Hand-over after a visit to a builder of pushing and clamping stations. It sells them under its own name and has the parts made under contract. It needs a double-acting tie-rod air cylinder with an adjustable stroke, so that one station can serve several workpieces. Fitters reset it between jobs with hand tools.

- 10,000 a year.
- Bore 50 mm and stroke 100 mm, which can be shortened from outside by any amount up to 50 mm. The retracted position must not shift, and the setting must lock.
- Working pressure 6 bar, highest 10, proof 15. Dry filtered air, indoors, 0 to 60 °C.
- A 59 kg load on the station's own guides, needing 580 N. Keep a quarter of the theoretical force in hand at 5 bar. Push and pull must agree within 5%, as one regulator feeds both.
- Up to 800 mm/s. Each end of the full stroke must take up 4 J, with a screwdriver setting; the shortened end must take up 1 J. Load and speed are separate limits, and the station's flow controls keep them within these energies.
- No adjuster may leave the body under pressure.
- At most 500 mm long with the rod in any position, 70 × 70 mm across, and 3 kg.
- Existing SC-pattern brackets for bore 50 must fit either end: M6 screws on a 47 mm square, a 34 mm pilot hole, up to 12 mm thick. The screws reach up to 12 mm into the cylinder and are set to 4 N m.
- The load's coupling takes a male M16 × 1.5 rod end, 32 mm long.
- Two G1/4 ports to ISO 228, on the same side as the screwdriver settings.
- The customer clamps magnetic switches to the tie rods; these must sense the piston.

The station guards all moving parts, and its emergency stop dumps the air.

The designer's answer:

The bore is given, so I start with force. With a 20 mm rod the working area is π/4 × (50² − 20²) = 1,649 mm². That gives 825 N at 5 bar, 990 N at 6 bar and 1,649 N at 10 bar. The load takes 580 of the 825 N, which leaves 30% in hand.

**Shortening one end only**

The stroke must shorten at the extended end while the retracted end stays put. A screw through the rear cap is the simple answer, but it stops the piston on its way back, which is the wrong end. A stop rod beside the body, tied to the rod's tip, would work. But the bracket square already asks for a cap about 62 mm wide, and the 70 mm limit leaves 8 mm beside it at most, too little for a 10 mm rod.

So the rod runs out through the rear cap as well and carries a stop nut there. When the rod extends, the nut comes up against the rear cap's boss. A 20 mm rod on both sides also makes push and pull equal. A thinner rear rod of 16 mm would give 1,762 mm² on that side, 7% more, and miss the 5%.

A short nut on a long thread fails at the seal: to reach the 50 mm setting, the thread would have to start about 45 mm inside the cap's boss at full stroke, and so run through the rod seal. I therefore keep the rear rod plain until it is just outside the boss at full extension, and make the nut a sleeve 68 mm long. Its front 47.5 mm is bored 20.5 mm and slides over the plain rod; only the back is threaded M16 × 1.5. It travels 51 mm, until its inner step meets the rod's shoulder, and 18 mm of thread is still engaged there. Set right back, its bumper stands 101 mm from the boss with the rod retracted, so at full stroke the piston lands first. Set right forward, the stroke is 50 mm.

A thin M16 nut locks the sleeve at 50 N m. The sleeve has six flats of its own, 36 mm across, so that a spanner takes this torque and the rod joint inside does not.

**Stopping the load**

The full 59 kg at 800 mm/s, with 1.5 kg of the cylinder's own moving parts, would carry ½ × 60.5 × 0.8² = 19 J. The brief asks for 4 J, which means 360 mm/s with the full load, or 11 kg at full speed.

Rubber alone is too short for 4 J. The gasket that the piston lands on stands 1 mm above metal, so it would have to push back with about 5 kN on average. I use air. A 25 mm sleeve on each side of the piston enters a lip seal in the cap for the last 21 mm and traps the air round it. At 6 bar the trapped air must absorb 4 J plus 990 N × 21 mm, or 25 J. Over 1,473 mm² × 21 mm that is a mean of 8 bar. I estimate a peak of 12 to 15 bar, still to be tested. The air leaves through a ring cored into the cap's spigot and a 1.8 mm drilling, then past an adjustable needle. On the way back the seal lifts and lets air in. A circlip above each needle keeps it in the cap.

The shortened stroke never gets the whole of that cushion, so the stop nut carries a polyurethane bumper, 5 mm thick. Its landing face is about 390 mm². At a modulus near 30 MPa I expect 1 J at 6 bar to squeeze it 1.4 mm, with a peak near 3.4 kN, and at 10 bar 1.9 mm and 4.4 kN.

**Corners that do two jobs**

The brackets' screws want the same four corners as the tie rods. Tie rods with plain nuts at the cap's face would fill the screw places. Instead each tie rod ends 14.5 mm below the face, in a sleeve nut 23 mm long that is tapped right through: the rod takes the inner end, the bracket screw the outer.

At 5 N m each rod is preloaded to about 5 / (0.2 × 0.006) = 4.2 kN. Proof pressure adds 1.5 × 1,649 / 4 = 618 N a rod, so the caps stay shut. A screw at 4 N m pulls 3.3 kN, less than the preload, but about 30% more friction in the tie rod's thread and under its nut than at the screw uses up that margin, and cold lowers the preload too. That the nut stays on its seat isn't shown: both pulls have still to be measured, and the nuts' 5 N m raised if they fall short. The wall round a nut's counterbore is 1.3 mm at its thinnest, toward the pockets just below the chamfered mouth.

**Pieces and how they are made**

One A380 die casting serves as both caps, 20,000 a year. Turned end for end with the ports up, port and needle simply change sides. Deep pockets keep the sections thin. A slide forms the port side, which can then stay square to its drillings. The fits are turned and the holes drilled and tapped.

The barrel is drawn 6063-T6 tube, 50 × 54, honed and hard anodised; aluminium lets the piston's magnet reach the switches. At 15 bar its hoop stress is 1.5 × 50 / 4 = 19 MPa. The preload weighs more: 16.7 kN on the chamfered end, about 189 mm², is 88 MPa.

The tie rods are C45 wire with rolled threads, and the sleeve nuts are cold-headed from C10C. Piston (6061-T6), rods (C45), stop nut (11SMnPb30) and needles (brass) are turned. The rods are ground and hard chromed where they run. Gaskets and bumper are moulded in TPU.

The through rod is in two halves. A single 20 mm bar has no shoulder to clamp the piston against. The rear half has a 14 mm pilot and an M12 × 1.25 stud that pass through the piston into the front half. At 25 N m, with threadlocker, the joint is clamped with about 10 kN.

I buy the wrapped bushes, all seals and O-rings, the piston's guide and magnet rings, circlips, thin nuts, port plugs and label. There are no cables. The station's hoses screw into the two G1/4 ports. At 800 mm/s the air in the 8 mm duct behind a port moves at 1,649 / 50 × 0.8 = 26 m/s.

**Putting it together**

Rings and seal go on the piston, the rods are screwed together through it, and the set slides into the barrel. Each cap is fitted out with bush, seals, gasket and needle, then pushed over its rod. The front sleeve nuts are run onto the tie rods to a gauge, so that both ends engage alike, and the rear ones are tightened crosswise. Stop nut, lock nut and rod nut follow. For new seals the rod nut, lock nut, stop nut and rear sleeve nuts come off again. The stroke is reset from outside with two spanners and the air off.

**Checked against the brief**

- Bore, stroke and adjustment: met, 50 mm, and 100 down to 50 mm; gasket and bumper each give about 0.4 mm more at 6 bar. The retracted end always rests on the rear gasket. The locked setting is to be tested under repeated blows.
- Force: met, 30% in hand at 5 bar, with equal areas both ways.
- Pressure: barrel and tie rods hold 15 bar by calculation, even at 60 °C, where the barrel's growth adds about 1.2 kN a rod. The barrel's end then bears 114 MPa against a yield near 170, and a tie rod 6 kN on 20.1 mm², or 300 MPa, against about 500 for drawn C45 wire. The cast caps are to be proof tested. Every cylinder is leak tested.
- Temperature: to be tested, chiefly the seals and the bumper's stiffness.
- 800 mm/s and 1 J: to be tested, above all at 10 bar.
- 4 J: missed, as the seals are too weak. At 10 bar the cushion must absorb 4 J plus 1,649 N × 21 mm, a mean of 12.5 bar; a load on its way down adds 580 N × 21 mm and makes it 16.4 bar. If the peak is as many times the mean as at 6 bar, it reaches 25 to 31 bar, past the 15 bar proof pressure. Barrel and tie rods bear that: 3.1 × 50 / 4 = 39 MPa, and 3.1 × 1,649 / 4 = 1,278 N a rod against 4.2 kN of preload. The cushion and piston seals are good for 16 bar and don't. Even at 6 bar, a load on its way down brings the mean to 12 bar and the peak to 18 to 22. Seals for the measured peak have still to be worked out, and with them the cushion seal's seat: the wall behind it stands 1.3 mm clear of the sleeve, a gap that the air needs on the way back but into which a higher pressure can push the seal. Before release, the cylinder must have seals rated for the measured peak, and the caps must pass a proof test above it.
- Adjusters retained: met, by the circlips, which stop each needle with about 4 mm of thread still engaged; even 31 bar pushes on it with only 156 N.
- Size: met, 447 mm long in any rod position against 500, and 62 × 62.8 mm with the port plugs in against 70 × 70.
- Mass: estimated at 2.4 kg against 3; to be weighed.
- Brackets: met for fit, though the lock nut and stop nut must come off to fit one at the rear. The boss is 34 mm across and 15 long, so it stands through a 12 mm bracket. A screw reaching 12 mm has 7.9 mm of steel thread; a shorter one has less, so the builder has still to name its shortest.
- Coupling and ports: met, an M16 × 1.5 end 32 mm long with its undercut, and G1/4 beside the needles.
- Switches: to be tested on a tie rod.
- 10,000 a year: the processes suit it.

I accept some weak spots. The rear rod sweeps 100 mm behind the body, and the gap between bumper and boss can trap a hand, so it relies on the station's guard. Without air only seal friction holds the rod, and the rod is free to turn. I can't accept seal friction alone where the load is lifted: 580 N is the whole weight of 59 kg, which would drop on an emergency stop or while a fitter resets the stroke. Holding a lifted load is therefore missed. Before release for such a station, the load's guides must have a clamp that stops and holds it without air. Its grip, closing time and place on the guides have still to be worked out with the builder: it must hold 60.5 kg, rod and piston included, with grip to spare, and stop it from 360 mm/s and whatever it gains before the clamp closes. The model doesn't have this clamp yet, and it still has the cushion and piston seals good for only 16 bar. The shortened end takes a quarter of the energy of the cushioned ends. Bracket screws must stay at 4 N m and without threadlocker, or they may disturb the sleeve nuts. The casting is thick between port and needle, and I want early castings cut there to look for pores.

design.py (build123d, millimetres) builds the pieces and their assembly, and ends with product, the parts list, where each made piece names the folder of its shop programs. Its other words: bodies: what moves as one, the first standing still; joins: how the copies of a body hold; joints: a tree, each at 0 in the pose drawn; after: joints that move first; holds_by: the pair that keeps a setting, or hand, or load; loose: taken away before the rest moves; flexible: thin and springy; stops: copies that meet at the end of a range; order: each copy with the way it comes from, and how far; show: about six seconds of the product at work; stands: false if it is held, hung or bolted down; mounted: what a wall, door or bench holds; comes_out: pulls right out; part_of: the larger machine; yearly: how many are made in a year; spec: the ratings, loads, sizes and flows of such a product; drives: what moves each axis; tools: tool points with their payload.

FILE: design.py
"""Double-acting tie-rod air cylinder with a through rod and an adjustable stroke: bore 50, stroke 100, adjustment 50."""
import math

from build123d import *


# Ratings
BORE = 50
STROKE = 100
ADJUST = 50  # the stop nut shortens the stroke by up to this
OUT = 10
WORKING_BAR, HIGHEST_BAR, PROOF_BAR = 6, 10, 15
PAYLOAD_KG, MOVING_KG = 59, 1.5  # guided from outside, at 70% of the force at 5 bar; and the cylinder's own moving parts
TOP_SPEED = 800  # mm/s; load and speed together are bounded by what the end of the stroke takes up
CUSHION_JOULES = 4
BUMPER_JOULES = 1  # on the bumper, with the stroke shortened: 59 kg at 180 mm/s, or 1.6 kg at 800
STOP_GAP = STROKE + 1  # bumper to rear boss, with the rod retracted and the stop nut right back

# Barrel and label
BARREL_D = 54
BARREL_LEAD = 1.5  # lead-in for the seals
LEAD_ANGLE, RAMP_ANGLE = 20, 30  # long and short lead-ins for seals and bushes
EDGE = 0.5  # broken edges and lead-in chamfers
FINE_EDGE = 0.3
LABEL_L, LABEL_W, LABEL_T, LABEL_R = 50, 28, 0.1, 1.5
LABEL_AT, LABEL_TURN = 103, 8

# End cap: z runs from its outer face toward the barrel, y toward the port
CAP = 62
CAP_T = 27.5
CAP_R = 1.5
SIDE_DRAFT = 1  # on the three plain sides, from the inner face; the port side stays square
BOSS_D, BOSS_L, BOSS_EDGE = 34, 15, 0.5  # the rear cap's boss and pockets repeat the front's
HUB_D = 38
RIM = 2
POST_D = 13
RIB = 1.2
RIB_DROP, CROSS_RIB_DROP = 1.5, 4.5  # diagonal and cross ribs, below the outer face
POCKET_DEPTH = 23.5
POCKET_R, FLOOR_R, ROOT_R = 2, 1, 0.6
POCKET_DRAFT = 2
CAST_STOCK = 0.3  # on the faces that are turned
PORT_BOSS_D = 16.5
NEEDLE_BOSS_D = 11.5
PORT_FLOOR, NEEDLE_FLOOR = 10, 19.5  # the top pocket's depth on each side of the port's boss
TIE_PITCH = 47  # also the mounting square of the SC series, bore 50: four M6 at each end, for its feet and flanges; ISO 15552 mounts are another size
TIE_HOLE = 6.6
NUT_HOLE = 10.4

# Spigot
SPIGOT_D, SPIGOT_L = BORE - 0.1, 8
BARREL_RING = (46, 2)  # O-ring, bore and cord
RING_GROOVE_D, RING_GROOVE_W, RING_LAND = 46.8, 2.65, 1.6
NOSE_D, NOSE_L = 44.6, 2.5  # carries the gasket
NECK_D, NECK_W = 43.5, 1.3  # catches the gasket's lip
MOAT_D, MOAT_W, MOAT_DEPTH, MOAT_DRAFT = 38, 3.4, 9.5, 3  # cores out the spigot and gathers the cushion air
GASKET_D, GASKET_H, GASKET_LIP = 49.4, 3.5, 1.2

# Gland and cushion chamber
MOUTH_D, MOUTH_L, MOUTH_LEAD = 23, 2.5, 0.8  # the wall round the mouth backs two thirds of the rod seal's heel
WIPER_L = 1.5  # ends inside the mouth, which the bumper's face does not overhang
SEAL_D, SEAL_W = 28, 6  # groove of the rod seal
LAND_D, LAND_L = 21, 1  # the bush stops on this land
BUSH_D, BUSH_L, BUSH_LEAD, BUSH_JOINT = 23, 15, 1, 0.3  # wrapped bush to ISO 3547, sold oversize for its H7 seat
CHAMBER_D, CHAMBER_DRAFT = 28, 2  # at its mouth; left as cast, so that its skin stays tight
CUSHION_GROOVE_D, CUSHION_GROOVE_W, CUSHION_LAND = 32, 5, 1.5
CUSHION_FLOAT, CUSHION_NOTCH, CUSHION_NOTCHES = 0.4, 3, 6  # the seal lifts and lets air by on the way back
LIP_T, LIP_TIP, LIP_RELIEF = 1.5, 1, 0.6  # the seals' lips, on the diameter
LIP_PRESS = 0.45  # free lips stand this far into what they seal on

# Port, G1/4 to ISO 228
PORT_X, PORT_Z = 8.5, 15.5
PORT_D, PORT_PITCH, PORT_DRILL = 13.157, 1.337, 11.8
PORT_THREAD_L, PORT_DEPTH = 11.5, 14
DUCT_D, DUCT_DEPTH = 8, 28  # from the port into the cushion chamber
PLUG_D, PLUG_T, PLUG_BORE = 15, 0.8, 9.5
PLUG_L = 7

# Cushion needle; depths count from the cap's top face
NEEDLE_X, NEEDLE_Z = -8, 20.5
CLIP_BORE = 9  # wider than the free O-ring, which passes the circlip's groove untouched
WELL_D, WELL_DEPTH = 8, 8  # the O-ring's bore, below a lead-in cone
CLIP_GROOVE_D, CLIP_GROOVE_W, CLIP_DEPTH = 9.4, 0.9, 1  # to DIN 472
CLIP_T, CLIP_LUG, CLIP_B, CLIP_HOLE, CLIP_GAP = 0.8, 2.5, 1.3, 1, 2.6
NEEDLE_M, NEEDLE_PITCH, NEEDLE_TAP_DEPTH = 5, 0.5, 14.5
SEAT_D, SEAT_DEPTH, SEAT_END = 2, 15.8, 21.5
BYPASS_D = 1.8  # from the moat's floor to the needle
STEM_D, STEM_L = 3.2, 1.6
SLOT_W, SLOT_DEPTH = 0.6, 1
HEAD_D, HEAD_L = WELL_D - 0.1, 4.4
NEEDLE_RING = (5.5, 1.5)  # O-ring
HEAD_GROOVE_D, HEAD_GROOVE_W, HEAD_LAND = 5.6, 2, 1.6  # the ring stays below the cone with the needle right out
NEEDLE_RELIEF_D, NEEDLE_RELIEF_W, NEEDLE_THREAD_L = 4.2, 1.3, 6  # eight turns stay engaged when open
PIN_D, TIP_D, CONE_ANGLE = 3, 1, 20
NEEDLE_LIFT, NEEDLE_OPEN = 1.5, 1  # from its seat to the circlip, and as set: two turns

# Tie rods and sleeve nuts
TIE_D, TIE_M, TIE_THREAD_PITCH, TIE_THREAD_L = 5.3, 6, 1, 15  # the wire rolls to an M6 that is within 6g once it is plated
MOUNT_DEPTH = 14.5  # left free for the M6 mounting screws, which take 4 N m and no threadlocker, so that the nuts, set to 5 N m, stay seated
NUT_D, NUT_EDGE = 10, 0.2
NUT_L = 23
NUT_SUNK = 0.1  # all but flush: an overtightened mounting screw draws the nut onto the bracket, which spares barrel and seats
SOCKET_AF, SOCKET_DEPTH, SOCKET_MOUTH = 6.1, 4, 7.2  # for a 6 mm key

# Piston
PISTON_D, PISTON_W = BORE - 0.8, 20
SLEEVE_D, SLEEVE_L, SLEEVE_LEAD = 25, 25, 2  # cushions the last 21 mm, and clears the bush with the gasket flat
WEB = 30  # between the rods' shoulders
ROD_SOCKET_D = 20.5
PISTON_SEAL_D, PISTON_SEAL_W, PISTON_SEAL_AT = 41, 4.15, -5.5  # groove
PISTON_SEAL_T, PISTON_SEAL_PRESS, WAIST_R, WAIST_T = 3.4, 0.3, 0.8, 2.3
WEAR_GROOVE_D, WEAR_GROOVE_W, WEAR_AT = 47, 8.2, 3.5
WEAR_D, WEAR_W, WEAR_GAP, WEAR_SLANT = BORE - 0.1, 8, 2, 30
MAGNET_GROOVE_D, MAGNET_GROOVE_W = 39, 4.15
MAGNET_D, MAGNET_W = 46.6, 4  # for reed switches on a tie rod

# Rods
ROD_D = 20
ROD_PLAY = 0.07  # ground this much under size: f7 once it is chromed
CHROME_UM = 20
ROD_LEAD = 1.5  # lead-in for the rod seals and the rod O-ring
END_M, END_PITCH, END_L, END_EDGE = 16, 1.5, 32, 1.2  # M16 x 1.5 rod end, as in ISO 4395
RELIEF_D, RELIEF_W = 13.8, 2.5
TIP_OUT = 57  # tip to cap, retracted
FLATS_AF, FLATS_L = 17, 6
ROD_TURN = 10
PILOT_D, PILOT_PLAY, PILOT_L = 14, 0.03, 8  # centres piston and front rod; pilot and bore are bare of chrome
ROD_RING = (11.5, 1.5)  # O-ring between the two chambers
ROD_GROOVE_D, ROD_GROOVE_W, ROD_GROOVE_AT = 11.6, 2, 6  # for that O-ring, on the pilot, ahead of the shoulder
STUD_M, STUD_PITCH, STUD_L, STUD_EDGE = 12, 1.25, 18, 1
STUD_RELIEF_D = 10.2
STUD_DRILL, STUD_TAP_DEPTH, STUD_DRILL_DEPTH = 10.8, 29, 33  # in the front rod
DRILL_POINT = 140
CENTRE_DEPTH, CENTRE_ANGLE = 3, 60  # centre hole in the rear rod's stud
KEY_AF, KEY_DEPTH = 8.1, 8  # socket in the tail for an 8 mm hexagon key to ISO 2936, which tightens the rod joint
KEY_DRILL, KEY_DRILL_DEPTH, KEY_MOUTH = 8.2, 13, 9.6  # its mouth is the tail's centre hole
JAM_AF, JAM_T = 24, 8
ROD_NUT_GAP = 1

# Stop nut and bumper
STOP_D, STOP_L, STOP_EDGE = 38, 68, 0.8
STOP_NOSE_D, STOP_NOSE_L = 35, 20
STOP_AF, STOP_HEX_L, STOP_TURN = 36, 10, 25  # a thin 36 mm spanner lies wholly on the flats, clear of the lock nut
STOP_BORE = 20.5  # passes over the plain rod
BUMPER_BORE, BUMPER_T, BUMPER_R = 23, 5, 1
COLLAR_D, COLLAR_L = 26, 6  # the bumper's collar, which stands on the floor of its seat
BEAD_H, BEAD_L = 0.4, 2.6  # snaps into the stop nut
BEAD_GROOVE_D, BEAD_GROOVE_W = 27, 2
MOULD_DRAFT = 1

# Places that follow from the sizes
HEIGHT = CAP / 2
BARREL_L = STROKE + PISTON_W + 2 * (SPIGOT_L - NOSE_L + GASKET_H)
BODY_L = BARREL_L + 2 * CAP_T
SPIGOT_END = CAP_T + SPIGOT_L
NOSE_AT = SPIGOT_END - NOSE_L
RING_GROOVE_AT = CAP_T + RING_LAND
SEAL_AT = MOUTH_L - BOSS_L
BUSH_AT = SEAL_AT + SEAL_W + LAND_L
CHAMBER_AT = BUSH_AT + BUSH_L
CHAMBER_FLOOR_D = CHAMBER_D - 2 * (SPIGOT_END - CHAMBER_AT) * math.tan(math.radians(CHAMBER_DRAFT))
CUSHION_AT = SPIGOT_END - CUSHION_LAND - CUSHION_GROOVE_W
MOAT_FLOOR = SPIGOT_END - MOAT_DEPTH
BYPASS_Y = math.sqrt((MOAT_D / 2) ** 2 - NEEDLE_X**2)
WELL_LEAD_AT = CLIP_DEPTH + CLIP_GROOVE_W
WELL_LEAD = (CLIP_BORE - WELL_D) / 2 / math.tan(math.radians(LEAD_ANGLE))
NEEDLE_SHUT = CLIP_DEPTH + CLIP_T + NEEDLE_LIFT  # depth of the head's top with the cone on its seat
CONE_AT = SEAT_DEPTH - NEEDLE_SHUT - (PIN_D - SEAT_D) / 2 / math.tan(math.radians(CONE_ANGLE))
NEEDLE_L = CONE_AT + (PIN_D - TIP_D) / 2 / math.tan(math.radians(CONE_ANGLE))
TIE_L = BODY_L - 2 * MOUNT_DEPTH
NUT_SEAT = NUT_L + NUT_SUNK
PISTON_L = PISTON_W + 2 * SLEEVE_L
PISTON_X = BODY_L - NOSE_AT - GASKET_H - PISTON_W / 2 - OUT
TIP_X = -TIP_OUT - OUT
FRONT_ROD_L = PISTON_X - WEB / 2 - TIP_X
STOP_X = BODY_L + BOSS_L + STOP_GAP + BUMPER_T - OUT
STOP_TRAVEL = STOP_GAP - STROKE + ADJUST
SHOULDER_AHEAD = BUMPER_T - ROD_LEAD  # of the stop nut's face: the rod's full diameter ends at the bumper's face
STOP_BORE_L = STOP_TRAVEL - SHOULDER_AHEAD  # leaves one diameter of thread engaged at the shortest stroke
REAR_ROD_L = STOP_X - SHOULDER_AHEAD - PISTON_X - WEB / 2  # between its shoulders
SHANK_L = WEB + PILOT_L - EDGE
TAIL_L = SHOULDER_AHEAD + STOP_L + JAM_T
BEAD_AT = COLLAR_L - BEAD_L
TIE_PLACES = [(a * TIE_PITCH / 2, b * TIE_PITCH / 2) for a in (-1, 1) for b in (-1, 1)]
AREA = math.pi * (BORE**2 - ROD_D**2) / 4
UP = (Align.CENTER, Align.CENTER, Align.MIN)
DOWN = (Align.CENTER, Align.CENTER, Align.MAX)


def slope(length, angle=LEAD_ANGLE):
    """What a cone of that half angle gains in diameter over a length."""
    return 2 * length * math.tan(math.radians(angle))


def half_section(*corners):
    """A sketch to revolve about z, from corners given as (diameter, z) or (diameter, z, radius)."""
    with BuildSketch(Plane.XZ) as sketch:
        with BuildLine():
            Polyline(*[(d / 2, z) for d, z, *_ in corners], close=True)
        make_face()
        for d, z, radius in (corner for corner in corners if len(corner) == 3):
            fillet(sketch.vertices().sort_by_distance((d / 2, z, 0))[0], radius)
    return sketch.sketch


def band(inner, outer, start, width):
    """The half section of a ring or groove."""
    return half_section((inner, start), (outer, start), (outer, start + width), (inner, start + width))


def rims(builder, d, *heights):
    """The round edges of that diameter at those heights."""
    rounds = builder.edges().filter_by(GeomType.CIRCLE).filter_by(lambda e: abs(2 * e.radius - d) < 0.01)
    return rounds.filter_by(lambda e: any(abs(e.arc_center.Z - z) < 0.01 for z in heights))


def pocket_plans(*rib_angles):
    """What rim, corner posts, hub and the ribs at those angles leave open of the cap's outer face."""
    with BuildSketch() as plan:
        Rectangle(CAP - 2 * RIM, CAP - 2 * RIM)
        with GridLocations(TIE_PITCH + POST_D, TIE_PITCH + POST_D, 2, 2):
            RectangleRounded(2 * POST_D, 2 * POST_D, POST_D / 2, mode=Mode.SUBTRACT)
        if rib_angles:
            Circle(HUB_D / 2, mode=Mode.SUBTRACT)
        for angle in rib_angles:
            Rectangle(2 * CAP, RIB, rotation=angle, mode=Mode.SUBTRACT)
        corners = [v for v in plan.vertices() if not any(abs(abs(c) - TIE_PITCH / 2) < 0.01 for c in (v.X, v.Y))]
        fillet(corners, POCKET_R)
    return plan.faces().sort_by(lambda face: face.center().Y)


def pocket(plan, depth, floor_r=0):
    """The room of one drafted pocket."""
    with BuildPart() as room:
        extrude(Pos(0, 0, -CAST_STOCK) * plan, amount=depth + CAST_STOCK, dir=(0, 0, 1))
        draft(room.faces().sort_by(Axis.Z)[1:-1], Plane.XY.offset(-CAST_STOCK), POCKET_DRAFT)
        if floor_r:
            fillet(room.faces().sort_by(Axis.Z)[-1].edges(), floor_r)
    return room.part


def top_pocket(plan):
    """The pocket under the port side, whose floor runs over the bosses of needle and port."""
    with BuildPart() as room:
        add(pocket(plan, CAP_T))
        with BuildSketch(Plane.XZ) as floor:
            with Locations((0, NEEDLE_FLOOR)):
                Rectangle(CAP, CAP_T, align=(Align.CENTER, Align.MIN))
            with Locations((NEEDLE_X, NEEDLE_Z)):
                Circle(NEEDLE_BOSS_D / 2)
            with Locations((PORT_X, PORT_Z)):
                Circle(PORT_BOSS_D / 2)
                Rectangle(PORT_BOSS_D, PORT_BOSS_D, rotation=2 * POCKET_DRAFT, align=(Align.CENTER, Align.MIN))
            with Locations((PORT_X, PORT_FLOOR)):
                Rectangle(CAP, CAP_T, align=Align.MIN)
            fillet([v for v in floor.vertices() if abs(v.X) < CAP / 2 and round(v.Y, 2) in (NEEDLE_FLOOR, PORT_FLOOR)], FLOOR_R)
        extrude(amount=-CAP, mode=Mode.SUBTRACT)
        seams = room.edges(Select.LAST).filter_by(Axis.Y).filter_by_position(Axis.X, -CAP, PORT_X + PORT_BOSS_D / 2)
        fillet(room.edges(Select.LAST) - seams, ROOT_R)
    return room.part


def cap_block(stock=0):
    """The cap's square block, pocketed and ribbed from its outer face. A slide forms the port side, which needs no draft."""
    *sides, top = pocket_plans(45, -45)
    with BuildPart() as recess:  # down to the diagonal ribs, round the hub
        add(pocket(pocket_plans()[0], RIB_DROP))
        with Locations((0, 0, -CAST_STOCK)):
            Cone(HUB_D / 2, (HUB_D + slope(CAP_T, POCKET_DRAFT)) / 2, CAP_T, align=UP, mode=Mode.SUBTRACT)
    with BuildPart() as block:
        with BuildSketch(Plane.XY.offset(-stock)):
            Rectangle(CAP, CAP)
        extrude(amount=CAP_T + 2 * stock)
        draft(block.faces().filter_by(Axis.Z, reverse=True).sort_by(Axis.Y)[:-1], Plane.XY.offset(CAP_T).reverse(), SIDE_DRAFT)
        fillet(block.edges().filter_by(Plane.XY, reverse=True), CAP_R)
        add(recess.part, mode=Mode.SUBTRACT)
        add(top_pocket(top), mode=Mode.SUBTRACT)
        for plan in sides:
            add(pocket(plan, CROSS_RIB_DROP), mode=Mode.SUBTRACT)
        for plan in pocket_plans(0, 45, 90, -45)[:-2]:
            add(pocket(plan, POCKET_DEPTH, FLOOR_R), mode=Mode.SUBTRACT)
    return block.part


def moat(stock=0):
    """The half section of the ring that is cored out of the spigot's face."""
    floor, mouth = MOAT_W - slope(MOAT_DEPTH, MOAT_DRAFT), MOAT_W + slope(stock, MOAT_DRAFT)
    top = SPIGOT_END + stock
    return half_section((MOAT_D - floor, MOAT_FLOOR, ROOT_R), (MOAT_D + floor, MOAT_FLOOR, ROOT_R), (MOAT_D + mouth, top), (MOAT_D - mouth, top))


def make_end_cap():
    """One die casting for both ends."""
    block = cap_block()
    with BuildPart() as cap:
        add(block)

        # Pilot boss, and the spigot with its O-ring groove and gasket seat
        Cylinder(BOSS_D / 2, BOSS_L, align=DOWN)
        with Locations((0, 0, CAP_T)):
            Cylinder(SPIGOT_D / 2, SPIGOT_L - NOSE_L, align=UP)
            Cylinder(NOSE_D / 2, SPIGOT_L, align=UP)
        revolve(band(RING_GROOVE_D, BORE, RING_GROOVE_AT, RING_GROOVE_W), Axis.Z, mode=Mode.SUBTRACT)
        revolve(band(NECK_D, BORE, NOSE_AT, NECK_W), Axis.Z, mode=Mode.SUBTRACT)
        revolve(moat(), Axis.Z, mode=Mode.SUBTRACT)
        chamfer(rims(cap, BOSS_D, -BOSS_L), BOSS_EDGE)
        chamfer(rims(cap, SPIGOT_D, NOSE_AT) + rims(cap, NOSE_D, SPIGOT_END), EDGE)

        # Mouth, land, bush seat and cushion chamber, then the two seal grooves
        revolve(half_section(
            (0, -BOSS_L), (MOUTH_D + slope(MOUTH_LEAD, RAMP_ANGLE), -BOSS_L), (MOUTH_D, MOUTH_LEAD - BOSS_L),
            (MOUTH_D, SEAL_AT + SEAL_W), (LAND_D, SEAL_AT + SEAL_W), (LAND_D, BUSH_AT),
            (BUSH_D, BUSH_AT), (BUSH_D, CHAMBER_AT - BUSH_LEAD), (BUSH_D + slope(BUSH_LEAD), CHAMBER_AT),
            (CHAMBER_FLOOR_D, CHAMBER_AT, ROOT_R), (CHAMBER_D, SPIGOT_END), (0, SPIGOT_END)), Axis.Z, mode=Mode.SUBTRACT)
        revolve(band(0, SEAL_D, SEAL_AT, SEAL_W), Axis.Z, mode=Mode.SUBTRACT)
        revolve(band(0, CUSHION_GROOVE_D, CUSHION_AT, CUSHION_GROOVE_W), Axis.Z, mode=Mode.SUBTRACT)
        chamfer(rims(cap, CHAMBER_D, SPIGOT_END), EDGE)

        # Tie-rod holes, counterbored for the sleeve nuts
        with Locations(Plane.XY.reverse()), Locations(*TIE_PLACES):
            CounterBoreHole(TIE_HOLE / 2, NUT_HOLE / 2, NUT_SEAT, CAP_T)
        chamfer(rims(cap, NUT_HOLE, 0) + rims(cap, TIE_HOLE, CAP_T), FINE_EDGE)

        # Port and its duct
        with Locations(Plane((PORT_X, HEIGHT, PORT_Z), z_dir=(0, 1, 0))):
            CounterSinkHole(PORT_D / 2, PORT_D / 2 + FINE_EDGE, PORT_THREAD_L, 90)
            Hole(PORT_DRILL / 2, PORT_DEPTH)
            Hole(DUCT_D / 2, DUCT_DEPTH)

        # Needle: mouth with its circlip groove, lead-in, well, thread and seat, and the bypass that leads to it
        with Locations(Plane((NEEDLE_X, HEIGHT, NEEDLE_Z), z_dir=(0, 1, 0))):
            CounterSinkHole(CLIP_BORE / 2, CLIP_BORE / 2 + FINE_EDGE, WELL_LEAD_AT, 90)
            with Locations((0, 0, -CLIP_DEPTH)):
                Cylinder(CLIP_GROOVE_D / 2, CLIP_GROOVE_W, align=DOWN, mode=Mode.SUBTRACT)
            with Locations((0, 0, -WELL_LEAD_AT)):
                Cone(WELL_D / 2, CLIP_BORE / 2, WELL_LEAD, align=DOWN, mode=Mode.SUBTRACT)
            Hole(WELL_D / 2, WELL_DEPTH)
            Hole(NEEDLE_M / 2, NEEDLE_TAP_DEPTH)
            Hole((NEEDLE_M - NEEDLE_PITCH) / 2, SEAT_DEPTH)
            Hole(SEAT_D / 2, SEAT_END)
        with Locations((NEEDLE_X, BYPASS_Y, NEEDLE_Z)):
            Cylinder(BYPASS_D / 2, SPIGOT_END - NEEDLE_Z, align=UP, mode=Mode.SUBTRACT)
    return cap.part


def make_barrel():
    with BuildPart() as barrel:
        mouth = BORE + slope(BARREL_LEAD)
        revolve(half_section((mouth, 0), (BARREL_D, 0), (BARREL_D, BARREL_L), (mouth, BARREL_L),
                             (BORE, BARREL_L - BARREL_LEAD), (BORE, BARREL_LEAD)), Axis.Z)
        chamfer(rims(barrel, BARREL_D, 0, BARREL_L), FINE_EDGE)
    return barrel.part


def make_tie_rod():
    """Its threads are rolled, and so stand above the wire."""
    with BuildPart() as rod:
        Cylinder(TIE_D / 2, TIE_L, align=UP)
        with Locations((0, 0, 0), (0, 0, TIE_L - TIE_THREAD_L)):
            Cylinder(TIE_M / 2, TIE_THREAD_L, align=UP)
        chamfer(rims(rod, TIE_M, 0, TIE_L), EDGE)
    return rod.part


def make_sleeve_nut():
    """Tapped through: the tie rod takes the inner end, a mounting screw the outer."""
    with BuildPart() as nut:
        Cylinder(NUT_D / 2, NUT_L, align=UP)
        chamfer(nut.edges().filter_by(GeomType.CIRCLE), NUT_EDGE)
        with BuildSketch():
            RegularPolygon(SOCKET_AF / 2, 6, major_radius=False)
        extrude(amount=SOCKET_DEPTH, mode=Mode.SUBTRACT)
        Cone(SOCKET_MOUTH / 2, 0, SOCKET_MOUTH / 2, align=UP, mode=Mode.SUBTRACT)
        Hole(TIE_M / 2)
        chamfer(rims(nut, TIE_M, NUT_L), FINE_EDGE)
    return nut.part


def make_piston():
    """With a cushion sleeve on each side; z = 0 is its middle."""
    with BuildPart() as piston:
        nose = SLEEVE_D - slope(SLEEVE_LEAD)
        Cylinder(PISTON_D / 2, PISTON_W)
        chamfer(piston.edges().filter_by(GeomType.CIRCLE), EDGE)
        revolve(half_section((0, -PISTON_L / 2), (nose, -PISTON_L / 2), (SLEEVE_D, SLEEVE_LEAD - PISTON_L / 2),
                             (SLEEVE_D, PISTON_L / 2 - SLEEVE_LEAD), (nose, PISTON_L / 2), (0, PISTON_L / 2)), Axis.Z)
        for d, width, at in ((PISTON_SEAL_D, PISTON_SEAL_W, PISTON_SEAL_AT), (WEAR_GROOVE_D, WEAR_GROOVE_W, WEAR_AT),
                             (MAGNET_GROOVE_D, MAGNET_GROOVE_W, WEAR_AT)):
            revolve(band(d, BORE, at - width / 2, width), Axis.Z, mode=Mode.SUBTRACT)
        with Locations((0, 0, WEB / 2), Location((0, 0, -WEB / 2), (180, 0, 0))):
            Cylinder(ROD_SOCKET_D / 2, PISTON_L, align=UP, mode=Mode.SUBTRACT)
        Hole(PILOT_D / 2)
        with Locations((0, 0, WEB / 2), Location((0, 0, -WEB / 2), (180, 0, 0))):  # lead-ins for the pilot and its O-ring
            Cone(PILOT_D / 2, (PILOT_D + slope(ROD_LEAD)) / 2, ROD_LEAD, align=DOWN, mode=Mode.SUBTRACT)
        chamfer(rims(piston, ROD_SOCKET_D, -PISTON_L / 2, PISTON_L / 2), FINE_EDGE)
    return piston.part


def make_front_rod():
    """z = 0 is its tip."""
    with BuildPart() as rod:
        d = ROD_D - ROD_PLAY
        Cylinder(END_M / 2, END_L, align=UP)
        chamfer(rims(rod, END_M, 0), END_EDGE)
        revolve(band(RELIEF_D, END_M, END_L - RELIEF_W, RELIEF_W), Axis.Z, mode=Mode.SUBTRACT)
        revolve(half_section((0, END_L), (d - slope(ROD_LEAD), END_L), (d, END_L + ROD_LEAD), (d, FRONT_ROD_L), (0, FRONT_ROD_L)), Axis.Z)
        ramp = (ROD_D - FLATS_AF) / slope(1, RAMP_ANGLE)
        flat = half_section((FLATS_AF, END_L), (ROD_D, END_L), (ROD_D, END_L + FLATS_L + ramp), (FLATS_AF, END_L + FLATS_L))
        for place in PolarLocations(0, 4):  # four spanner flats; they run out on a ramp, so that the rod seal goes on uncut
            extrude(place * flat, amount=ROD_D / 2, both=True, mode=Mode.SUBTRACT)
        with Locations((0, 0, FRONT_ROD_L)):  # takes the rear rod's pilot and stud
            CounterBoreHole(STUD_M / 2, PILOT_D / 2, PILOT_L, STUD_TAP_DEPTH)
            Hole(STUD_DRILL / 2, STUD_DRILL_DEPTH)
        with Locations((0, 0, FRONT_ROD_L - STUD_DRILL_DEPTH)):
            Cone(0, STUD_DRILL / 2, STUD_DRILL / slope(1, DRILL_POINT / 2), align=DOWN, mode=Mode.SUBTRACT)
        chamfer(rims(rod, d, FRONT_ROD_L) + rims(rod, PILOT_D, FRONT_ROD_L), EDGE)
    return rod.part


def make_rear_rod():
    """z = 0 is the shoulder that bears on the piston."""
    with BuildPart() as rod:
        d, pilot = ROD_D - ROD_PLAY, PILOT_D - PILOT_PLAY
        revolve(half_section((0, 0), (d, 0), (d, REAR_ROD_L - ROD_LEAD), (d - slope(ROD_LEAD), REAR_ROD_L), (0, REAR_ROD_L)), Axis.Z)
        revolve(half_section((0, 0), (pilot, 0), (pilot, ROD_LEAD - SHANK_L), (pilot - slope(ROD_LEAD), -SHANK_L), (0, -SHANK_L)), Axis.Z)
        with Locations((0, 0, -SHANK_L)):
            Cylinder(STUD_M / 2, STUD_L, align=DOWN)
        with Locations((0, 0, REAR_ROD_L)):  # the tail, for stop nut and lock nut
            Cylinder(END_M / 2, TAIL_L, align=UP)
        revolve(band(STUD_RELIEF_D, STUD_M, -SHANK_L - RELIEF_W, RELIEF_W), Axis.Z, mode=Mode.SUBTRACT)
        revolve(band(RELIEF_D, END_M, REAR_ROD_L, RELIEF_W), Axis.Z, mode=Mode.SUBTRACT)
        revolve(band(ROD_GROOVE_D, PILOT_D, -ROD_GROOVE_AT - ROD_GROOVE_W / 2, ROD_GROOVE_W), Axis.Z, mode=Mode.SUBTRACT)
        chamfer(rims(rod, d, 0), EDGE)
        chamfer(rims(rod, STUD_M, -SHANK_L - STUD_L), STUD_EDGE)
        chamfer(rims(rod, END_M, REAR_ROD_L + TAIL_L), END_EDGE)
        with Locations((0, 0, -SHANK_L - STUD_L)):
            Cone(slope(CENTRE_DEPTH, CENTRE_ANGLE / 2) / 2, 0, CENTRE_DEPTH, align=UP, mode=Mode.SUBTRACT)

        # Hexagon socket in the tail, over a drilling that takes the broach's chips
        with Locations((0, 0, REAR_ROD_L + TAIL_L)):
            CounterSinkHole(KEY_DRILL / 2, KEY_MOUTH / 2, KEY_DRILL_DEPTH, CENTRE_ANGLE)
            with Locations((0, 0, -KEY_DRILL_DEPTH)):
                Cone(0, KEY_DRILL / 2, KEY_DRILL / slope(1, DRILL_POINT / 2), align=DOWN, mode=Mode.SUBTRACT)
        with BuildSketch(Plane.XY.offset(REAR_ROD_L + TAIL_L)):
            RegularPolygon(KEY_AF / 2, 6, major_radius=False)
        extrude(amount=-KEY_DEPTH, mode=Mode.SUBTRACT)
    return rod.part


def make_stop_nut():
    """z = 0 is the face that backs the bumper."""
    with BuildPart() as nut:
        step = (STOP_D - STOP_NOSE_D) / 2
        revolve(half_section((0, 0), (STOP_NOSE_D, 0), (STOP_NOSE_D, STOP_NOSE_L), (STOP_D, STOP_NOSE_L + step), (STOP_D, STOP_L), (0, STOP_L)), Axis.Z)
        chamfer(rims(nut, STOP_D, STOP_L), STOP_EDGE)
        with Locations(Plane.XY.reverse()):
            CounterBoreHole(STOP_BORE / 2, COLLAR_D / 2, COLLAR_L, STOP_BORE_L)
        revolve(band(0, BEAD_GROOVE_D, BEAD_AT, BEAD_GROOVE_W), Axis.Z, mode=Mode.SUBTRACT)
        Hole(END_M / 2)
        chamfer(rims(nut, STOP_NOSE_D, 0), FINE_EDGE)
        chamfer(rims(nut, COLLAR_D, 0) + rims(nut, STOP_BORE, COLLAR_L) + rims(nut, END_M, STOP_L), EDGE)
        with BuildSketch(Plane.XY.offset(STOP_L)):  # six spanner flats
            Circle(STOP_D)
            RegularPolygon(STOP_AF / 2, 6, major_radius=False, mode=Mode.SUBTRACT)
        extrude(amount=-STOP_HEX_L, mode=Mode.SUBTRACT)
    return nut.part


def make_bumper():
    """Polyurethane of 95 Shore A; z = 0 is the face that lies on the stop nut, and the whole of the other face lands on the rear boss."""
    with BuildPart() as bumper:
        front = STOP_NOSE_D - slope(BUMPER_T, MOULD_DRAFT)
        revolve(half_section(
            (BUMPER_BORE, -BUMPER_T), (front, -BUMPER_T), (STOP_NOSE_D, 0), (COLLAR_D, 0), (COLLAR_D, BEAD_AT),
            (COLLAR_D + 2 * BEAD_H, BEAD_AT + BEAD_H), (COLLAR_D - BEAD_H, COLLAR_L),
            (BUMPER_BORE + slope(BUMPER_T + COLLAR_L, MOULD_DRAFT), COLLAR_L)), Axis.Z)
        fillet(rims(bumper, front, -BUMPER_T), BUMPER_R)
        chamfer(rims(bumper, BUMPER_BORE, -BUMPER_T), EDGE)
    return bumper.part


def make_cushion_gasket():
    """The piston lands on it; its lip lies in the neck of the spigot's nose."""
    with BuildPart() as gasket:
        revolve(half_section((NECK_D, 0), (GASKET_D - slope(GASKET_H, MOULD_DRAFT), 0), (GASKET_D, GASKET_H),
                             (NOSE_D + slope(GASKET_H - GASKET_LIP, MOULD_DRAFT), GASKET_H), (NOSE_D, GASKET_LIP), (NECK_D, GASKET_LIP)), Axis.Z)
    return gasket.part


def make_cushion_needle():
    """z = 0 is the top of its head, which the circlip stops."""
    with BuildPart() as needle:
        Cylinder(STEM_D / 2, STEM_L, align=UP)
        Cylinder(HEAD_D / 2, HEAD_L, align=DOWN)
        Cylinder(NEEDLE_M / 2, HEAD_L + NEEDLE_THREAD_L, align=DOWN)
        revolve(half_section((0, 0), (PIN_D, 0), (PIN_D, -CONE_AT), (TIP_D, -NEEDLE_L), (0, -NEEDLE_L)), Axis.Z)
        revolve(band(HEAD_GROOVE_D, WELL_D, -HEAD_LAND - HEAD_GROOVE_W, HEAD_GROOVE_W), Axis.Z, mode=Mode.SUBTRACT)
        revolve(band(NEEDLE_RELIEF_D, WELL_D, -HEAD_L - NEEDLE_RELIEF_W, NEEDLE_RELIEF_W), Axis.Z, mode=Mode.SUBTRACT)
        chamfer(rims(needle, STEM_D, STEM_L) + rims(needle, HEAD_D, -HEAD_L) + rims(needle, NEEDLE_M, -HEAD_L - NEEDLE_THREAD_L), FINE_EDGE)
        with Locations((0, 0, STEM_L)):
            Box(SLOT_W, WELL_D, SLOT_DEPTH, align=DOWN, mode=Mode.SUBTRACT)
    return needle.part


def make_rod_bush():
    with BuildPart() as bush:
        end = BUSH_D - slope(BUSH_LEAD)
        revolve(half_section((ROD_D, 0), (end, 0), (BUSH_D, BUSH_LEAD), (BUSH_D, BUSH_L - BUSH_LEAD), (end, BUSH_L), (ROD_D, BUSH_L)), Axis.Z)
        chamfer(rims(bush, ROD_D, 0, BUSH_L), FINE_EDGE)
        with Locations((BUSH_D / 2, 0, 0)):
            Box(BUSH_D, BUSH_JOINT, BUSH_L, align=UP, mode=Mode.SUBTRACT)
    return bush.part


def make_rod_seal():
    """A U-cup with a wiper in the boss's mouth; z = 0 is its heel, and its lips open toward the air."""
    with BuildPart() as seal:
        inner, outer, middle = ROD_D - 2 * LIP_PRESS, SEAL_D + 2 * LIP_PRESS, (ROD_D + SEAL_D) / 2
        face, top = -WIPER_L, SEAL_W - EDGE
        revolve(half_section(
            (inner, face), (ROD_D + LIP_T, face), (MOUTH_D, face / 2), (MOUTH_D, 0),
            (SEAL_D, 0), (SEAL_D, top / 2), (outer, top - LIP_TIP), (SEAL_D - LIP_TIP, top), (middle + LIP_T, top), (middle, top / 2),
            (middle - LIP_T, top), (ROD_D + LIP_TIP, top), (inner, top - LIP_TIP), (ROD_D + LIP_RELIEF, top / 2), (ROD_D + LIP_RELIEF, 0)), Axis.Z)
    return seal.part


def make_cushion_seal():
    """Its heel seals on the groove's wall while it cushions; on the way back it lifts, and air goes round it through the notches."""
    with BuildPart() as seal:
        outer, top = CUSHION_GROOVE_D - 2 * CUSHION_FLOAT, CUSHION_GROOVE_W - CUSHION_FLOAT
        revolve(half_section(
            (SLEEVE_D + LIP_T, 0), (outer, 0), (outer, top), (CHAMBER_D + LIP_TIP, top), (CHAMBER_D, top / 2),
            (SLEEVE_D + LIP_T, top), (SLEEVE_D + LIP_RELIEF, top), (SLEEVE_D - 2 * LIP_PRESS, top - EDGE)), Axis.Z)
        with Locations((0, 0, top)), PolarLocations(outer / 2, CUSHION_NOTCHES):
            Box(outer - CHAMBER_D, CUSHION_NOTCH, 2 * CUSHION_FLOAT, align=DOWN, mode=Mode.SUBTRACT)
    return seal.part


def make_piston_seal():
    """A compact seal that holds both ways, with a waist that keeps grease."""
    with BuildPart() as seal:
        inner, outer = PISTON_SEAL_D / 2 - PISTON_SEAL_PRESS, BORE / 2 + PISTON_SEAL_PRESS
        with BuildSketch(Plane.XZ):
            with Locations(((inner + outer) / 2, 0)):
                SlotOverall(outer - inner, PISTON_SEAL_T)
                with GridLocations(0, WAIST_T + 2 * WAIST_R, 1, 2):
                    Circle(WAIST_R, mode=Mode.SUBTRACT)
        revolve(axis=Axis.Z)
    return seal.part


def make_wear_ring():
    with BuildPart() as ring:
        Cylinder(WEAR_D / 2, WEAR_W)
        Hole(WEAR_GROOVE_D / 2)
        with Locations(Location((0, WEAR_D / 2, 0), (0, WEAR_SLANT, 0))):  # slanted split
            Box(WEAR_GAP, WEAR_W, 2 * WEAR_W, mode=Mode.SUBTRACT)
    return ring.part


def make_magnet_ring():
    with BuildPart() as ring:
        Cylinder(MAGNET_D / 2, MAGNET_W)
        Hole(MAGNET_GROOVE_D / 2)
        with Locations((0, -WEAR_GROOVE_D / 2, 0)):  # split
            Box(EDGE, WEAR_GROOVE_D / 2, MAGNET_W, mode=Mode.SUBTRACT)
    return ring.part


def make_o_ring(bore, cord):
    with BuildPart() as ring:
        Torus((bore + cord) / 2, cord / 2)
    return ring.part


def make_circlip():
    outer = CLIP_GROOVE_D / 2
    reach, across = outer - CLIP_LUG + CLIP_HOLE, CLIP_GAP / 2 + CLIP_HOLE
    turn = math.asin(across / reach)
    with BuildPart() as clip:
        with BuildSketch() as flat:
            Circle(outer + CLIP_B)
            with Locations((0, -0.2 * CLIP_B)):
                Circle(outer - 0.8 * CLIP_B, mode=Mode.SUBTRACT)
            with Locations(Rot(0, 0, math.degrees(turn))), Locations((-CLIP_GAP / 4, -outer)):
                Rectangle(2 * CLIP_HOLE + CLIP_GAP / 2, 2 * CLIP_LUG)
            mirror(about=Plane.YZ)
            Circle(outer, mode=Mode.INTERSECT)
            Rectangle(CLIP_GAP, 2 * outer, align=(Align.CENTER, Align.MAX), mode=Mode.SUBTRACT)
            fillet(flat.vertices(), 0.2 * CLIP_B)
            with Locations(*[(side * across, -reach * math.cos(turn)) for side in (-1, 1)]):
                Circle(CLIP_HOLE / 2, mode=Mode.SUBTRACT)
        extrude(amount=CLIP_T)
    return clip.part


def make_thin_nut():
    with BuildPart() as nut:
        with BuildSketch():
            RegularPolygon(JAM_AF / 2, 6, major_radius=False, rotation=30)
        extrude(amount=JAM_T)
        face = JAM_AF - EDGE
        revolve(half_section((END_M, 0), (face, 0), (face + slope(JAM_T / 2, 60), JAM_T / 2), (face, JAM_T), (END_M, JAM_T)), Axis.Z, mode=Mode.INTERSECT)
    return nut.part


def make_port_plug():
    """Shipping plug; z = 0 is the underside of its flange."""
    with BuildPart() as plug:
        Cylinder(PLUG_D / 2, PLUG_T, align=UP)
        Cylinder(PORT_D / 2, PLUG_L, align=DOWN)  # over the ribs that bite into the port's thread
        with Locations((0, 0, PLUG_T)):
            Hole(PLUG_BORE / 2, PLUG_L)
        chamfer(rims(plug, PORT_D, -PLUG_L), EDGE)
        fillet(rims(plug, PLUG_D, PLUG_T) + rims(plug, PLUG_BORE, PLUG_T), FINE_EDGE)
    return plug.part


def make_label():
    with BuildPart() as label:
        Cylinder(BARREL_D / 2 + LABEL_T, LABEL_L + 1)
        Hole(BARREL_D / 2)
        with BuildSketch(Plane.XZ):
            RectangleRounded(BARREL_D * math.sin(LABEL_W / BARREL_D), LABEL_L, LABEL_R)
        extrude(amount=-BARREL_D, mode=Mode.INTERSECT)
    return label.part


def along(x, way=1, turn=0, y=0, z=0):
    """Lays a piece's z along the cylinder at x, pointing to the rear (1) or the front (-1), with its y up but for the turn."""
    return Plane((x, y, HEIGHT + z), x_dir=(0, way, 0), z_dir=(way, 0, 0)).location * Rot(0, 0, turn)

ENDS = [(0, 1), (BODY_L, -1)]  # each cap's outer face, and the way to the barrel
PORTS = [(x + way * PORT_Z, way * PORT_X) for x, way in ENDS]
NEEDLES = [(x + way * NEEDLE_Z, way * NEEDLE_X) for x, way in ENDS]
NEEDLE_TOP = CAP - NEEDLE_SHUT + NEEDLE_OPEN

if __name__ == "__main__":
    end_cap, tie_rod, sleeve_nut, thin_nut = make_end_cap(), make_tie_rod(), make_sleeve_nut(), make_thin_nut()
    rod_bush, rod_seal, cushion_seal, gasket = make_rod_bush(), make_rod_seal(), make_cushion_seal(), make_cushion_gasket()
    needle, circlip, port_plug = make_cushion_needle(), make_circlip(), make_port_plug()
    barrel_ring, needle_ring = make_o_ring(*BARREL_RING), make_o_ring(*NEEDLE_RING)
    assembly = Compound(children=[
        along(CAP_T) * make_barrel(),  # Barrel-1
        along(LABEL_AT, turn=-LABEL_TURN) * make_label(),  # Label-1
        *[along(x, way) * end_cap for x, way in ENDS],  # End cap
        *[along(x + way * BUSH_AT, way) * rod_bush for x, way in ENDS],  # Rod bush
        *[along(x + way * SEAL_AT, way) * rod_seal for x, way in ENDS],  # Rod seal
        *[along(x + way * CUSHION_AT, way) * cushion_seal for x, way in ENDS],  # Cushion seal
        *[along(x + way * NOSE_AT, way) * gasket for x, way in ENDS],  # Cushion gasket
        *[along(x + way * (RING_GROOVE_AT + RING_GROOVE_W / 2), way) * barrel_ring for x, way in ENDS],  # Barrel O-ring
        *[Location((x, y, NEEDLE_TOP)) * needle for x, y in NEEDLES],  # Cushion needle
        *[Location((x, y, NEEDLE_TOP - HEAD_LAND - HEAD_GROOVE_W / 2)) * needle_ring for x, y in NEEDLES],  # Needle O-ring
        *[Location((x, y, CAP - CLIP_DEPTH - CLIP_T)) * circlip for x, y in NEEDLES],  # Needle circlip
        *[Location((x, y, CAP)) * port_plug for x, y in PORTS],  # Port plug
        *[along(MOUNT_DEPTH, y=y, z=z) * tie_rod for y, z in TIE_PLACES],  # Tie rod
        *[along(x + way * NUT_SUNK, way, y=y, z=z) * sleeve_nut for x, way in ENDS for y, z in TIE_PLACES],  # Sleeve nut
        along(PISTON_X) * make_piston(),  # Piston-1
        along(PISTON_X + PISTON_SEAL_AT) * make_piston_seal(),  # Piston seal-1
        along(PISTON_X + WEAR_AT) * make_wear_ring(),  # Wear ring-1
        along(PISTON_X + WEAR_AT) * make_magnet_ring(),  # Magnet ring-1
        along(PISTON_X + WEB / 2 - ROD_GROOVE_AT) * make_o_ring(*ROD_RING),  # Rod O-ring-1
        along(TIP_X, turn=-ROD_TURN) * make_front_rod(),  # Front rod-1
        along(PISTON_X + WEB / 2) * make_rear_rod(),  # Rear rod-1
        along(TIP_X + END_L - ROD_NUT_GAP - JAM_T) * thin_nut,  # Rod nut-1
        along(STOP_X, turn=STOP_TURN) * make_stop_nut(),  # Stop nut-1
        along(STOP_X) * make_bumper(),  # Bumper-1
        along(STOP_X + STOP_L, turn=STOP_TURN + 30) * thin_nut,  # Lock nut-1
    ])


def thread(male, d, pitch, start, end):
    """A thread along a piece's own z."""
    return {"male": male, "d": d, "pitch": pitch, "from": [0, 0, start], "to": [0, 0, end]}


def head_steps(n, way):
    """Fitting out one cap; way points from it to the barrel."""
    inside, outside, above = [way, 0, 0], [-way, 0, 0], [0, 0, 1]
    return [
        {"put": [f"End cap-{n}"]},
        {"put": [f"Rod bush-{n}"], "from": inside, "travel": 50},
        {"put": [f"Rod seal-{n}"], "from": outside, "travel": 15},  # folded to a kidney in a three-finger tool, it springs open behind the mouth
        {"put": [f"Cushion seal-{n}"], "from": inside, "travel": 15},
        {"put": [f"Barrel O-ring-{n}"], "from": inside, "travel": 15},
        {"put": [f"Cushion gasket-{n}"], "from": inside, "travel": 10},
        {"group": f"needle {n}", "steps": [{"put": [f"Cushion needle-{n}"]}, {"put": [f"Needle O-ring-{n}"], "from": above, "travel": 10}]},
        {"put": [f"@needle {n}"], "from": above, "travel": 25},
        {"put": [f"Needle circlip-{n}"], "from": above, "travel": 10},
    ]


def tie_steps(n):
    """The front nut is run on to a depth gauge first, so that both ends of the tie rod engage alike."""
    return [{"group": f"tie {n}", "steps": [{"put": [f"Tie rod-{n}"]}, {"put": [f"Sleeve nut-{n}"], "from": FRONT, "travel": 15}]},
            {"put": [f"@tie {n}"], "from": FRONT, "travel": 185}]


def cushion_flow(end, port, x, stroke):
    """The air that the sleeve traps has no way to the port but past the needle."""
    shut, opened = ({"stroke": stroke, f"{end} cushion": turn} for turn in NEEDLE_RANGE)
    return {"of": "air", "bar": HIGHEST_BAR, "in": [x, 0, HEIGHT + MOAT_D / 2], "out": [*port, CAP - PORT_THREAD_L], "open": opened, "shut": shut}


def duty(end, joules):
    """The greatest speed with the full load, and the greatest load at full speed, that an end of the stroke takes up."""
    return {"lands_on": end, "joules": joules, "speed_at_full_payload": round(1000 * math.sqrt(2 * joules / (PAYLOAD_KG + MOVING_KG)), -1),
            "payload_kg_at_full_speed": round(2 * joules / (TOP_SPEED / 1000) ** 2 - MOVING_KG, 1)}


FRONT, REAR, ABOVE = [-1, 0, 0], [1, 0, 0], [0, 0, 1]
STOP_DEGREES = 360 * STOP_TRAVEL / END_PITCH
NEEDLE_RANGE = [-360 * NEEDLE_OPEN / NEEDLE_PITCH, 360 * (NEEDLE_LIFT - NEEDLE_OPEN) / NEEDLE_PITCH]

# Supply: filtered air at 1.5 to 10 bar from the host's 5/2 valve; the emergency stop is the host's too. No electric parts, so no cables.
# The stroke is set with the air off, and locked to 50 N m: a thin 36 mm spanner holds the stop nut, and a 24 mm one turns the lock nut.
# The bumper meets the rear boss at full force and with no air cushion: the host guards that gap.
# Payload and speed are separate limits: the host's meter-out valves keep them within "duty", and beyond it the load needs a shock absorber.
product = {
    "name": "Adjustable-stroke pneumatic tie-rod cylinder 50 x 100 - 50",
    "yearly": 10000,
    "part_of": "pneumatic pushing or clamping station",
    "stands": False,
    "mounted": ["End cap-1"],
    "pieces": {
        "End cap": {"folder": "end_cap", "material": "aluminium A380", "finish": "#27354f paint", "threads": [
            {"male": False, "d": PORT_D, "pitch": PORT_PITCH, "from": [PORT_X, HEIGHT, PORT_Z], "to": [PORT_X, HEIGHT - PORT_THREAD_L, PORT_Z]},
            {"male": False, "d": NEEDLE_M, "pitch": NEEDLE_PITCH, "from": [NEEDLE_X, HEIGHT - WELL_DEPTH, NEEDLE_Z], "to": [NEEDLE_X, HEIGHT - NEEDLE_TAP_DEPTH, NEEDLE_Z]}]},
        "Barrel": {"folder": "barrel", "material": "aluminium 6063-T6", "finish": "#858783 anodised aluminium"},
        "Tie rod": {"folder": "tie_rod", "material": "steel C45", "finish": "chrome", "threads": [
            thread(True, TIE_M, TIE_THREAD_PITCH, 0, TIE_THREAD_L), thread(True, TIE_M, TIE_THREAD_PITCH, TIE_L - TIE_THREAD_L, TIE_L)]},
        "Sleeve nut": {"folder": "sleeve_nut", "material": "cold-heading steel C10C", "finish": "zinc steel", "threads": [
            thread(False, TIE_M, TIE_THREAD_PITCH, SOCKET_DEPTH, NUT_L)]},
        "Piston": {"folder": "piston", "material": "aluminium 6061-T6", "finish": "aluminium"},
        "Front rod": {"folder": "front_rod", "material": "steel C45", "finish": "chrome", "threads": [
            thread(True, END_M, END_PITCH, 0, END_L - RELIEF_W), thread(False, STUD_M, STUD_PITCH, FRONT_ROD_L - PILOT_L, FRONT_ROD_L - STUD_TAP_DEPTH)]},
        "Rear rod": {"folder": "rear_rod", "material": "steel C45", "finish": "chrome", "threads": [
            thread(True, STUD_M, STUD_PITCH, -SHANK_L - STUD_L, -SHANK_L - RELIEF_W), thread(True, END_M, END_PITCH, REAR_ROD_L + RELIEF_W, REAR_ROD_L + TAIL_L)]},
        "Stop nut": {"folder": "stop_nut", "material": "free-cutting steel 11SMnPb30", "finish": "chrome", "threads": [
            thread(False, END_M, END_PITCH, STOP_BORE_L, STOP_L)]},
        "Bumper": {"folder": "bumper", "material": "TPU", "finish": "#edf1fa plastic"},
        "Cushion gasket": {"folder": "cushion_gasket", "material": "TPU", "finish": "#d8c58a plastic"},
        "Cushion needle": {"folder": "cushion_needle", "material": "brass C360", "finish": "nickel", "threads": [
            thread(True, NEEDLE_M, NEEDLE_PITCH, -HEAD_L - NEEDLE_THREAD_L, -HEAD_L - NEEDLE_RELIEF_W)]},
        "Rod bush": {"bought": "wrapped composite bush 20 x 23 x 15", "material": "mild steel strip with sintered bronze and PTFE lining", "finish": "tin-plated steel", "grams": 11.4},
        "Rod seal": {"bought": "pneumatic rod seal with wiper 20 x 28 x 7, polyurethane u-cup, 16 bar", "material": "polyurethane rubber", "finish": "#232c45 rubber", "grams": 1.8},
        "Cushion seal": {"bought": "pneumatic cushion seal 25 x 32 x 5, NBR lip seal with check valve action, 16 bar", "material": "rubber NBR", "finish": "black rubber", "grams": 1.3},
        "Piston seal": {"bought": "pneumatic compact piston seal 50 x 41 x 3.4, double-acting, NBR, 16 bar", "material": "rubber NBR", "finish": "black rubber", "grams": 2.3},
        "Wear ring": {"bought": "split piston guide ring 50 x 47 x 8, PTFE compound", "material": "PTFE", "finish": "white plastic", "grams": 3.7, "flexible": True},
        "Magnet ring": {"bought": "split piston magnet ring 46.6 x 39 x 4, rubber-bonded ferrite", "material": "rubber NBR with ferrite", "finish": "#4a3f3a rubber", "grams": 7.5},
        "Barrel O-ring": {"bought": "ORING 46x2", "material": "rubber NBR"},
        "Rod O-ring": {"bought": "ORING 11.5x1.5", "material": "rubber NBR"},
        "Needle O-ring": {"bought": "ORING 5.5x1.5", "material": "rubber NBR"},
        "Needle circlip": {"bought": "bore circlip DIN 472 9 x 0.8, groove 9.4 x 0.9", "material": "stainless spring steel 301", "finish": "stainless steel", "grams": 0.17, "flexible": True},
        "Rod nut": {"bought": "ISO4035 M16x1.5", "finish": "chrome"},
        "Lock nut": {"bought": "ISO4035 M16x1.5", "finish": "chrome"},
        "Port plug": {"bought": "push-in protective plug for G1/4 ports, LDPE", "material": "LDPE", "finish": "#d8142f plastic", "grams": 0.5},
        "Label": {"bought": "self-adhesive polyester label 50 x 28", "material": "PET", "finish": "#d5e2ea plastic", "grams": 0.2},
    },
    "bodies": {
        "frame": ["Barrel-1", "End cap-1", "End cap-2"],
        "slide": ["Piston-1", "Piston seal-1", "Wear ring-1", "Magnet ring-1", "Rod O-ring-1", "Front rod-1", "Rear rod-1", "Rod nut-1"],
        "stop nut": ["Stop nut-1", "Bumper-1"],
        "lock nut": ["Lock nut-1"],
        "front needle": ["Cushion needle-1", "Needle O-ring-1"],
        "rear needle": ["Cushion needle-2", "Needle O-ring-2"],
        "front plug": ["Port plug-1"],
        "rear plug": ["Port plug-2"],
    },
    "joins": [
        ["Rod bush-1", "End cap-1", "press"], ["Rod bush-2", "End cap-2", "press"],
        ["Cushion gasket-1", "End cap-1", "snap"], ["Cushion gasket-2", "End cap-2", "snap"],
        ["Bumper-1", "Stop nut-1", "snap"], ["Label-1", "Barrel-1", "glue"],
        ["Rear rod-1", "Front rod-1", "glue"],  # threadlocker on stud and pilot, tightened to 25 N m between the front flats and the tail's socket
    ],
    "joints": [
        {"name": "stroke", "type": "slide", "on": "frame", "moves": "slide", "at": [PISTON_X, 0, HEIGHT], "axis": FRONT, "range": [-OUT, STROKE - OUT]},  # the round rod can also turn, undriven
        {"name": "stop", "type": "screw", "on": "slide", "moves": "stop nut", "at": [STOP_X + STOP_L, 0, HEIGHT], "axis": FRONT, "pitch": END_PITCH,
         "range": [0, STOP_DEGREES], "holds_by": ["Lock nut-1", "Stop nut-1"]},
        {"name": "lock", "type": "screw", "on": "slide", "moves": "lock nut", "at": [STOP_X + STOP_L, 0, HEIGHT], "axis": FRONT, "pitch": END_PITCH,
         "range": [-360 * (JAM_T + EDGE) / END_PITCH, STOP_DEGREES], "after": {"stop": STOP_DEGREES}, "comes_out": True, "holds_by": ["Lock nut-1", "Stop nut-1"]},
        *[{"name": f"{end} cushion", "type": "screw", "on": "frame", "moves": f"{end} needle", "at": [x, y, NEEDLE_TOP], "axis": ABOVE, "pitch": NEEDLE_PITCH,
           "range": NEEDLE_RANGE, "holds_by": [f"Needle O-ring-{n}", f"End cap-{n}"]} for n, end, (x, y) in zip((1, 2), ("front", "rear"), NEEDLES)],
        *[{"name": f"{end} plug", "type": "slide", "on": "frame", "moves": f"{end} plug", "at": [x, y, CAP], "axis": ABOVE, "range": [0, 2 * PLUG_L], "loose": True}
          for end, (x, y) in zip(("front", "rear"), PORTS)],  # shipping plugs, pulled out before use
    ],
    "stops": [
        {"joint": "stroke", "at": -OUT, "between": ["Piston-1", "Cushion gasket-2"]},
        {"joint": "stroke", "at": STROKE - OUT, "between": ["Piston-1", "Cushion gasket-1"]},
        # With the stop nut screwed forward, Bumper-1 on End cap-2 ends the stroke sooner; only the full stroke's stops are listed
        {"joint": "stop", "at": STOP_DEGREES, "between": ["Stop nut-1", "Rear rod-1"]},
        *[{"joint": f"{end} cushion", "at": at, "between": [f"Cushion needle-{n}", f"{other}-{n}"]}
          for n, end in ((1, "front"), (2, "rear")) for at, other in zip(NEEDLE_RANGE, ("End cap", "Needle circlip"))],
    ],
    "drives": [{"joint": "stroke", "by": ["Barrel-1", "Piston-1"], "rated": round(AREA * WORKING_BAR / 10), "peak": round(AREA * HIGHEST_BAR / 10), "speed": TOP_SPEED, "brake": False}],
    "tools": [{"on": "Front rod-1", "at": [TIP_X, 0, HEIGHT], "payload_kg": PAYLOAD_KG}],
    "order": [
        {"put": ["Barrel-1"]},
        {"group": "piston and rods", "steps": [
            {"put": ["Piston-1"]},
            {"put": ["Magnet ring-1"], "from": REAR, "travel": 45},  # rings and seals are sprung, stretched or folded into their grooves
            {"put": ["Wear ring-1"], "from": REAR, "travel": 45},
            {"put": ["Piston seal-1"], "from": FRONT, "travel": 45},
            {"group": "rear rod", "steps": [{"put": ["Rear rod-1"]}, {"put": ["Rod O-ring-1"], "from": FRONT, "travel": 55}]},  # over a cone that covers the stud
            {"put": ["@rear rod"], "from": REAR, "travel": 85},
            {"put": ["Front rod-1"], "from": FRONT, "travel": 35}]},
        {"put": ["@piston and rods"], "from": REAR, "travel": 240},
        {"group": "front head", "steps": head_steps(1, 1)},
        {"put": ["@front head"], "from": FRONT, "travel": 110},
        {"group": "rear head", "steps": head_steps(2, -1)},
        {"put": ["@rear head"], "from": REAR, "travel": 230},
        *[step for n in range(1, 5) for step in tie_steps(n)],
        {"put": [f"Sleeve nut-{n}" for n in range(5, 9)], "from": REAR, "travel": 30},  # crosswise to 5 N m, with the front nuts held
        {"group": "stop", "steps": [{"put": ["Stop nut-1"]}, {"put": ["Bumper-1"], "from": FRONT, "travel": 12}]},
        {"put": ["@stop"], "from": REAR, "travel": 85},
        {"put": ["Lock nut-1"], "from": REAR, "travel": 15},
        {"put": ["Rod nut-1"], "from": FRONT, "travel": 40},  # only run on; the user jams it against the load's coupling
        {"put": ["Label-1"], "from": ABOVE, "travel": 15},
        {"put": ["Port plug-1", "Port plug-2"], "from": ABOVE, "travel": 15},
    ],
    "show": [
        {"move": {"front plug": 2 * PLUG_L, "rear plug": 2 * PLUG_L}, "seconds": 0.4},
        {"move": {"front cushion": -360, "rear cushion": -360}, "seconds": 0.4},
        {"move": {"stroke": STROKE - OUT}, "seconds": 0.9},
        {"move": {"stroke": -OUT}, "seconds": 0.9},
        {"move": {"stop": STOP_DEGREES}, "seconds": 1.3},
        {"move": {"lock": STOP_DEGREES}, "seconds": 1},
        {"move": {"stroke": STROKE - ADJUST - OUT}, "seconds": 0.7},
        {"move": {"stroke": -OUT}, "seconds": 0.7},
    ],
    "spec": {
        "size": [TIP_OUT + BODY_L + BOSS_L + STOP_GAP + BUMPER_T + STOP_L + JAM_T, CAP, CAP + PLUG_T],
        "grams": 2400,
        "mates": [["End cap-1", "G1/4"], ["End cap-2", "G1/4"], ["Front rod-1", "M16x1.5"],
                  ["End cap-1", f"holes {TIE_PITCH}"], ["End cap-2", f"holes {TIE_PITCH}"],  # SC series, bore 50
                  *[[f"Sleeve nut-{n}", f"M{TIE_M}"] for n in range(1, 9)]],
        "duty": [duty("air cushion", CUSHION_JOULES), duty("bumper", BUMPER_JOULES)],
        "work": [{"drive": "stroke", "by": "fluid", "out": "stroke", "travel": STROKE, "newtons": 580, "rated": round(AREA * WORKING_BAR / 10)}],
        "loads": [{"in": "Barrel-1", "bar": PROOF_BAR}, {"on": "Front rod-1", "newtons": round(AREA * HIGHEST_BAR / 10), "way": REAR, "at": [TIP_X, 0, HEIGHT]},
                  {"on": "Stop nut-1", "newtons": round(AREA * HIGHEST_BAR / 10), "way": REAR, "at": [STOP_X, 0, HEIGHT]}],
        "flows": [
            {"of": "air", "bar": HIGHEST_BAR, "in": [*PORTS[0], CAP - PORT_THREAD_L], "out": [CAP_T + 2 * SPIGOT_L, 0, HEIGHT + (BORE + ROD_D) / 4], "open": {"stroke": 0}, "bore": 3},
            {"of": "air", "bar": HIGHEST_BAR, "in": [*PORTS[1], CAP - PORT_THREAD_L], "out": [BODY_L - CAP_T - 1.5 * SPIGOT_L, 0, HEIGHT + (BORE + ROD_D) / 4], "open": {"stroke": STROKE / 2}, "bore": 3},
            cushion_flow("front", PORTS[0], NOSE_AT, STROKE - 1.5 * OUT),
            cushion_flow("rear", PORTS[1], BODY_L - NOSE_AT, -OUT / 2),
        ],
    },
}
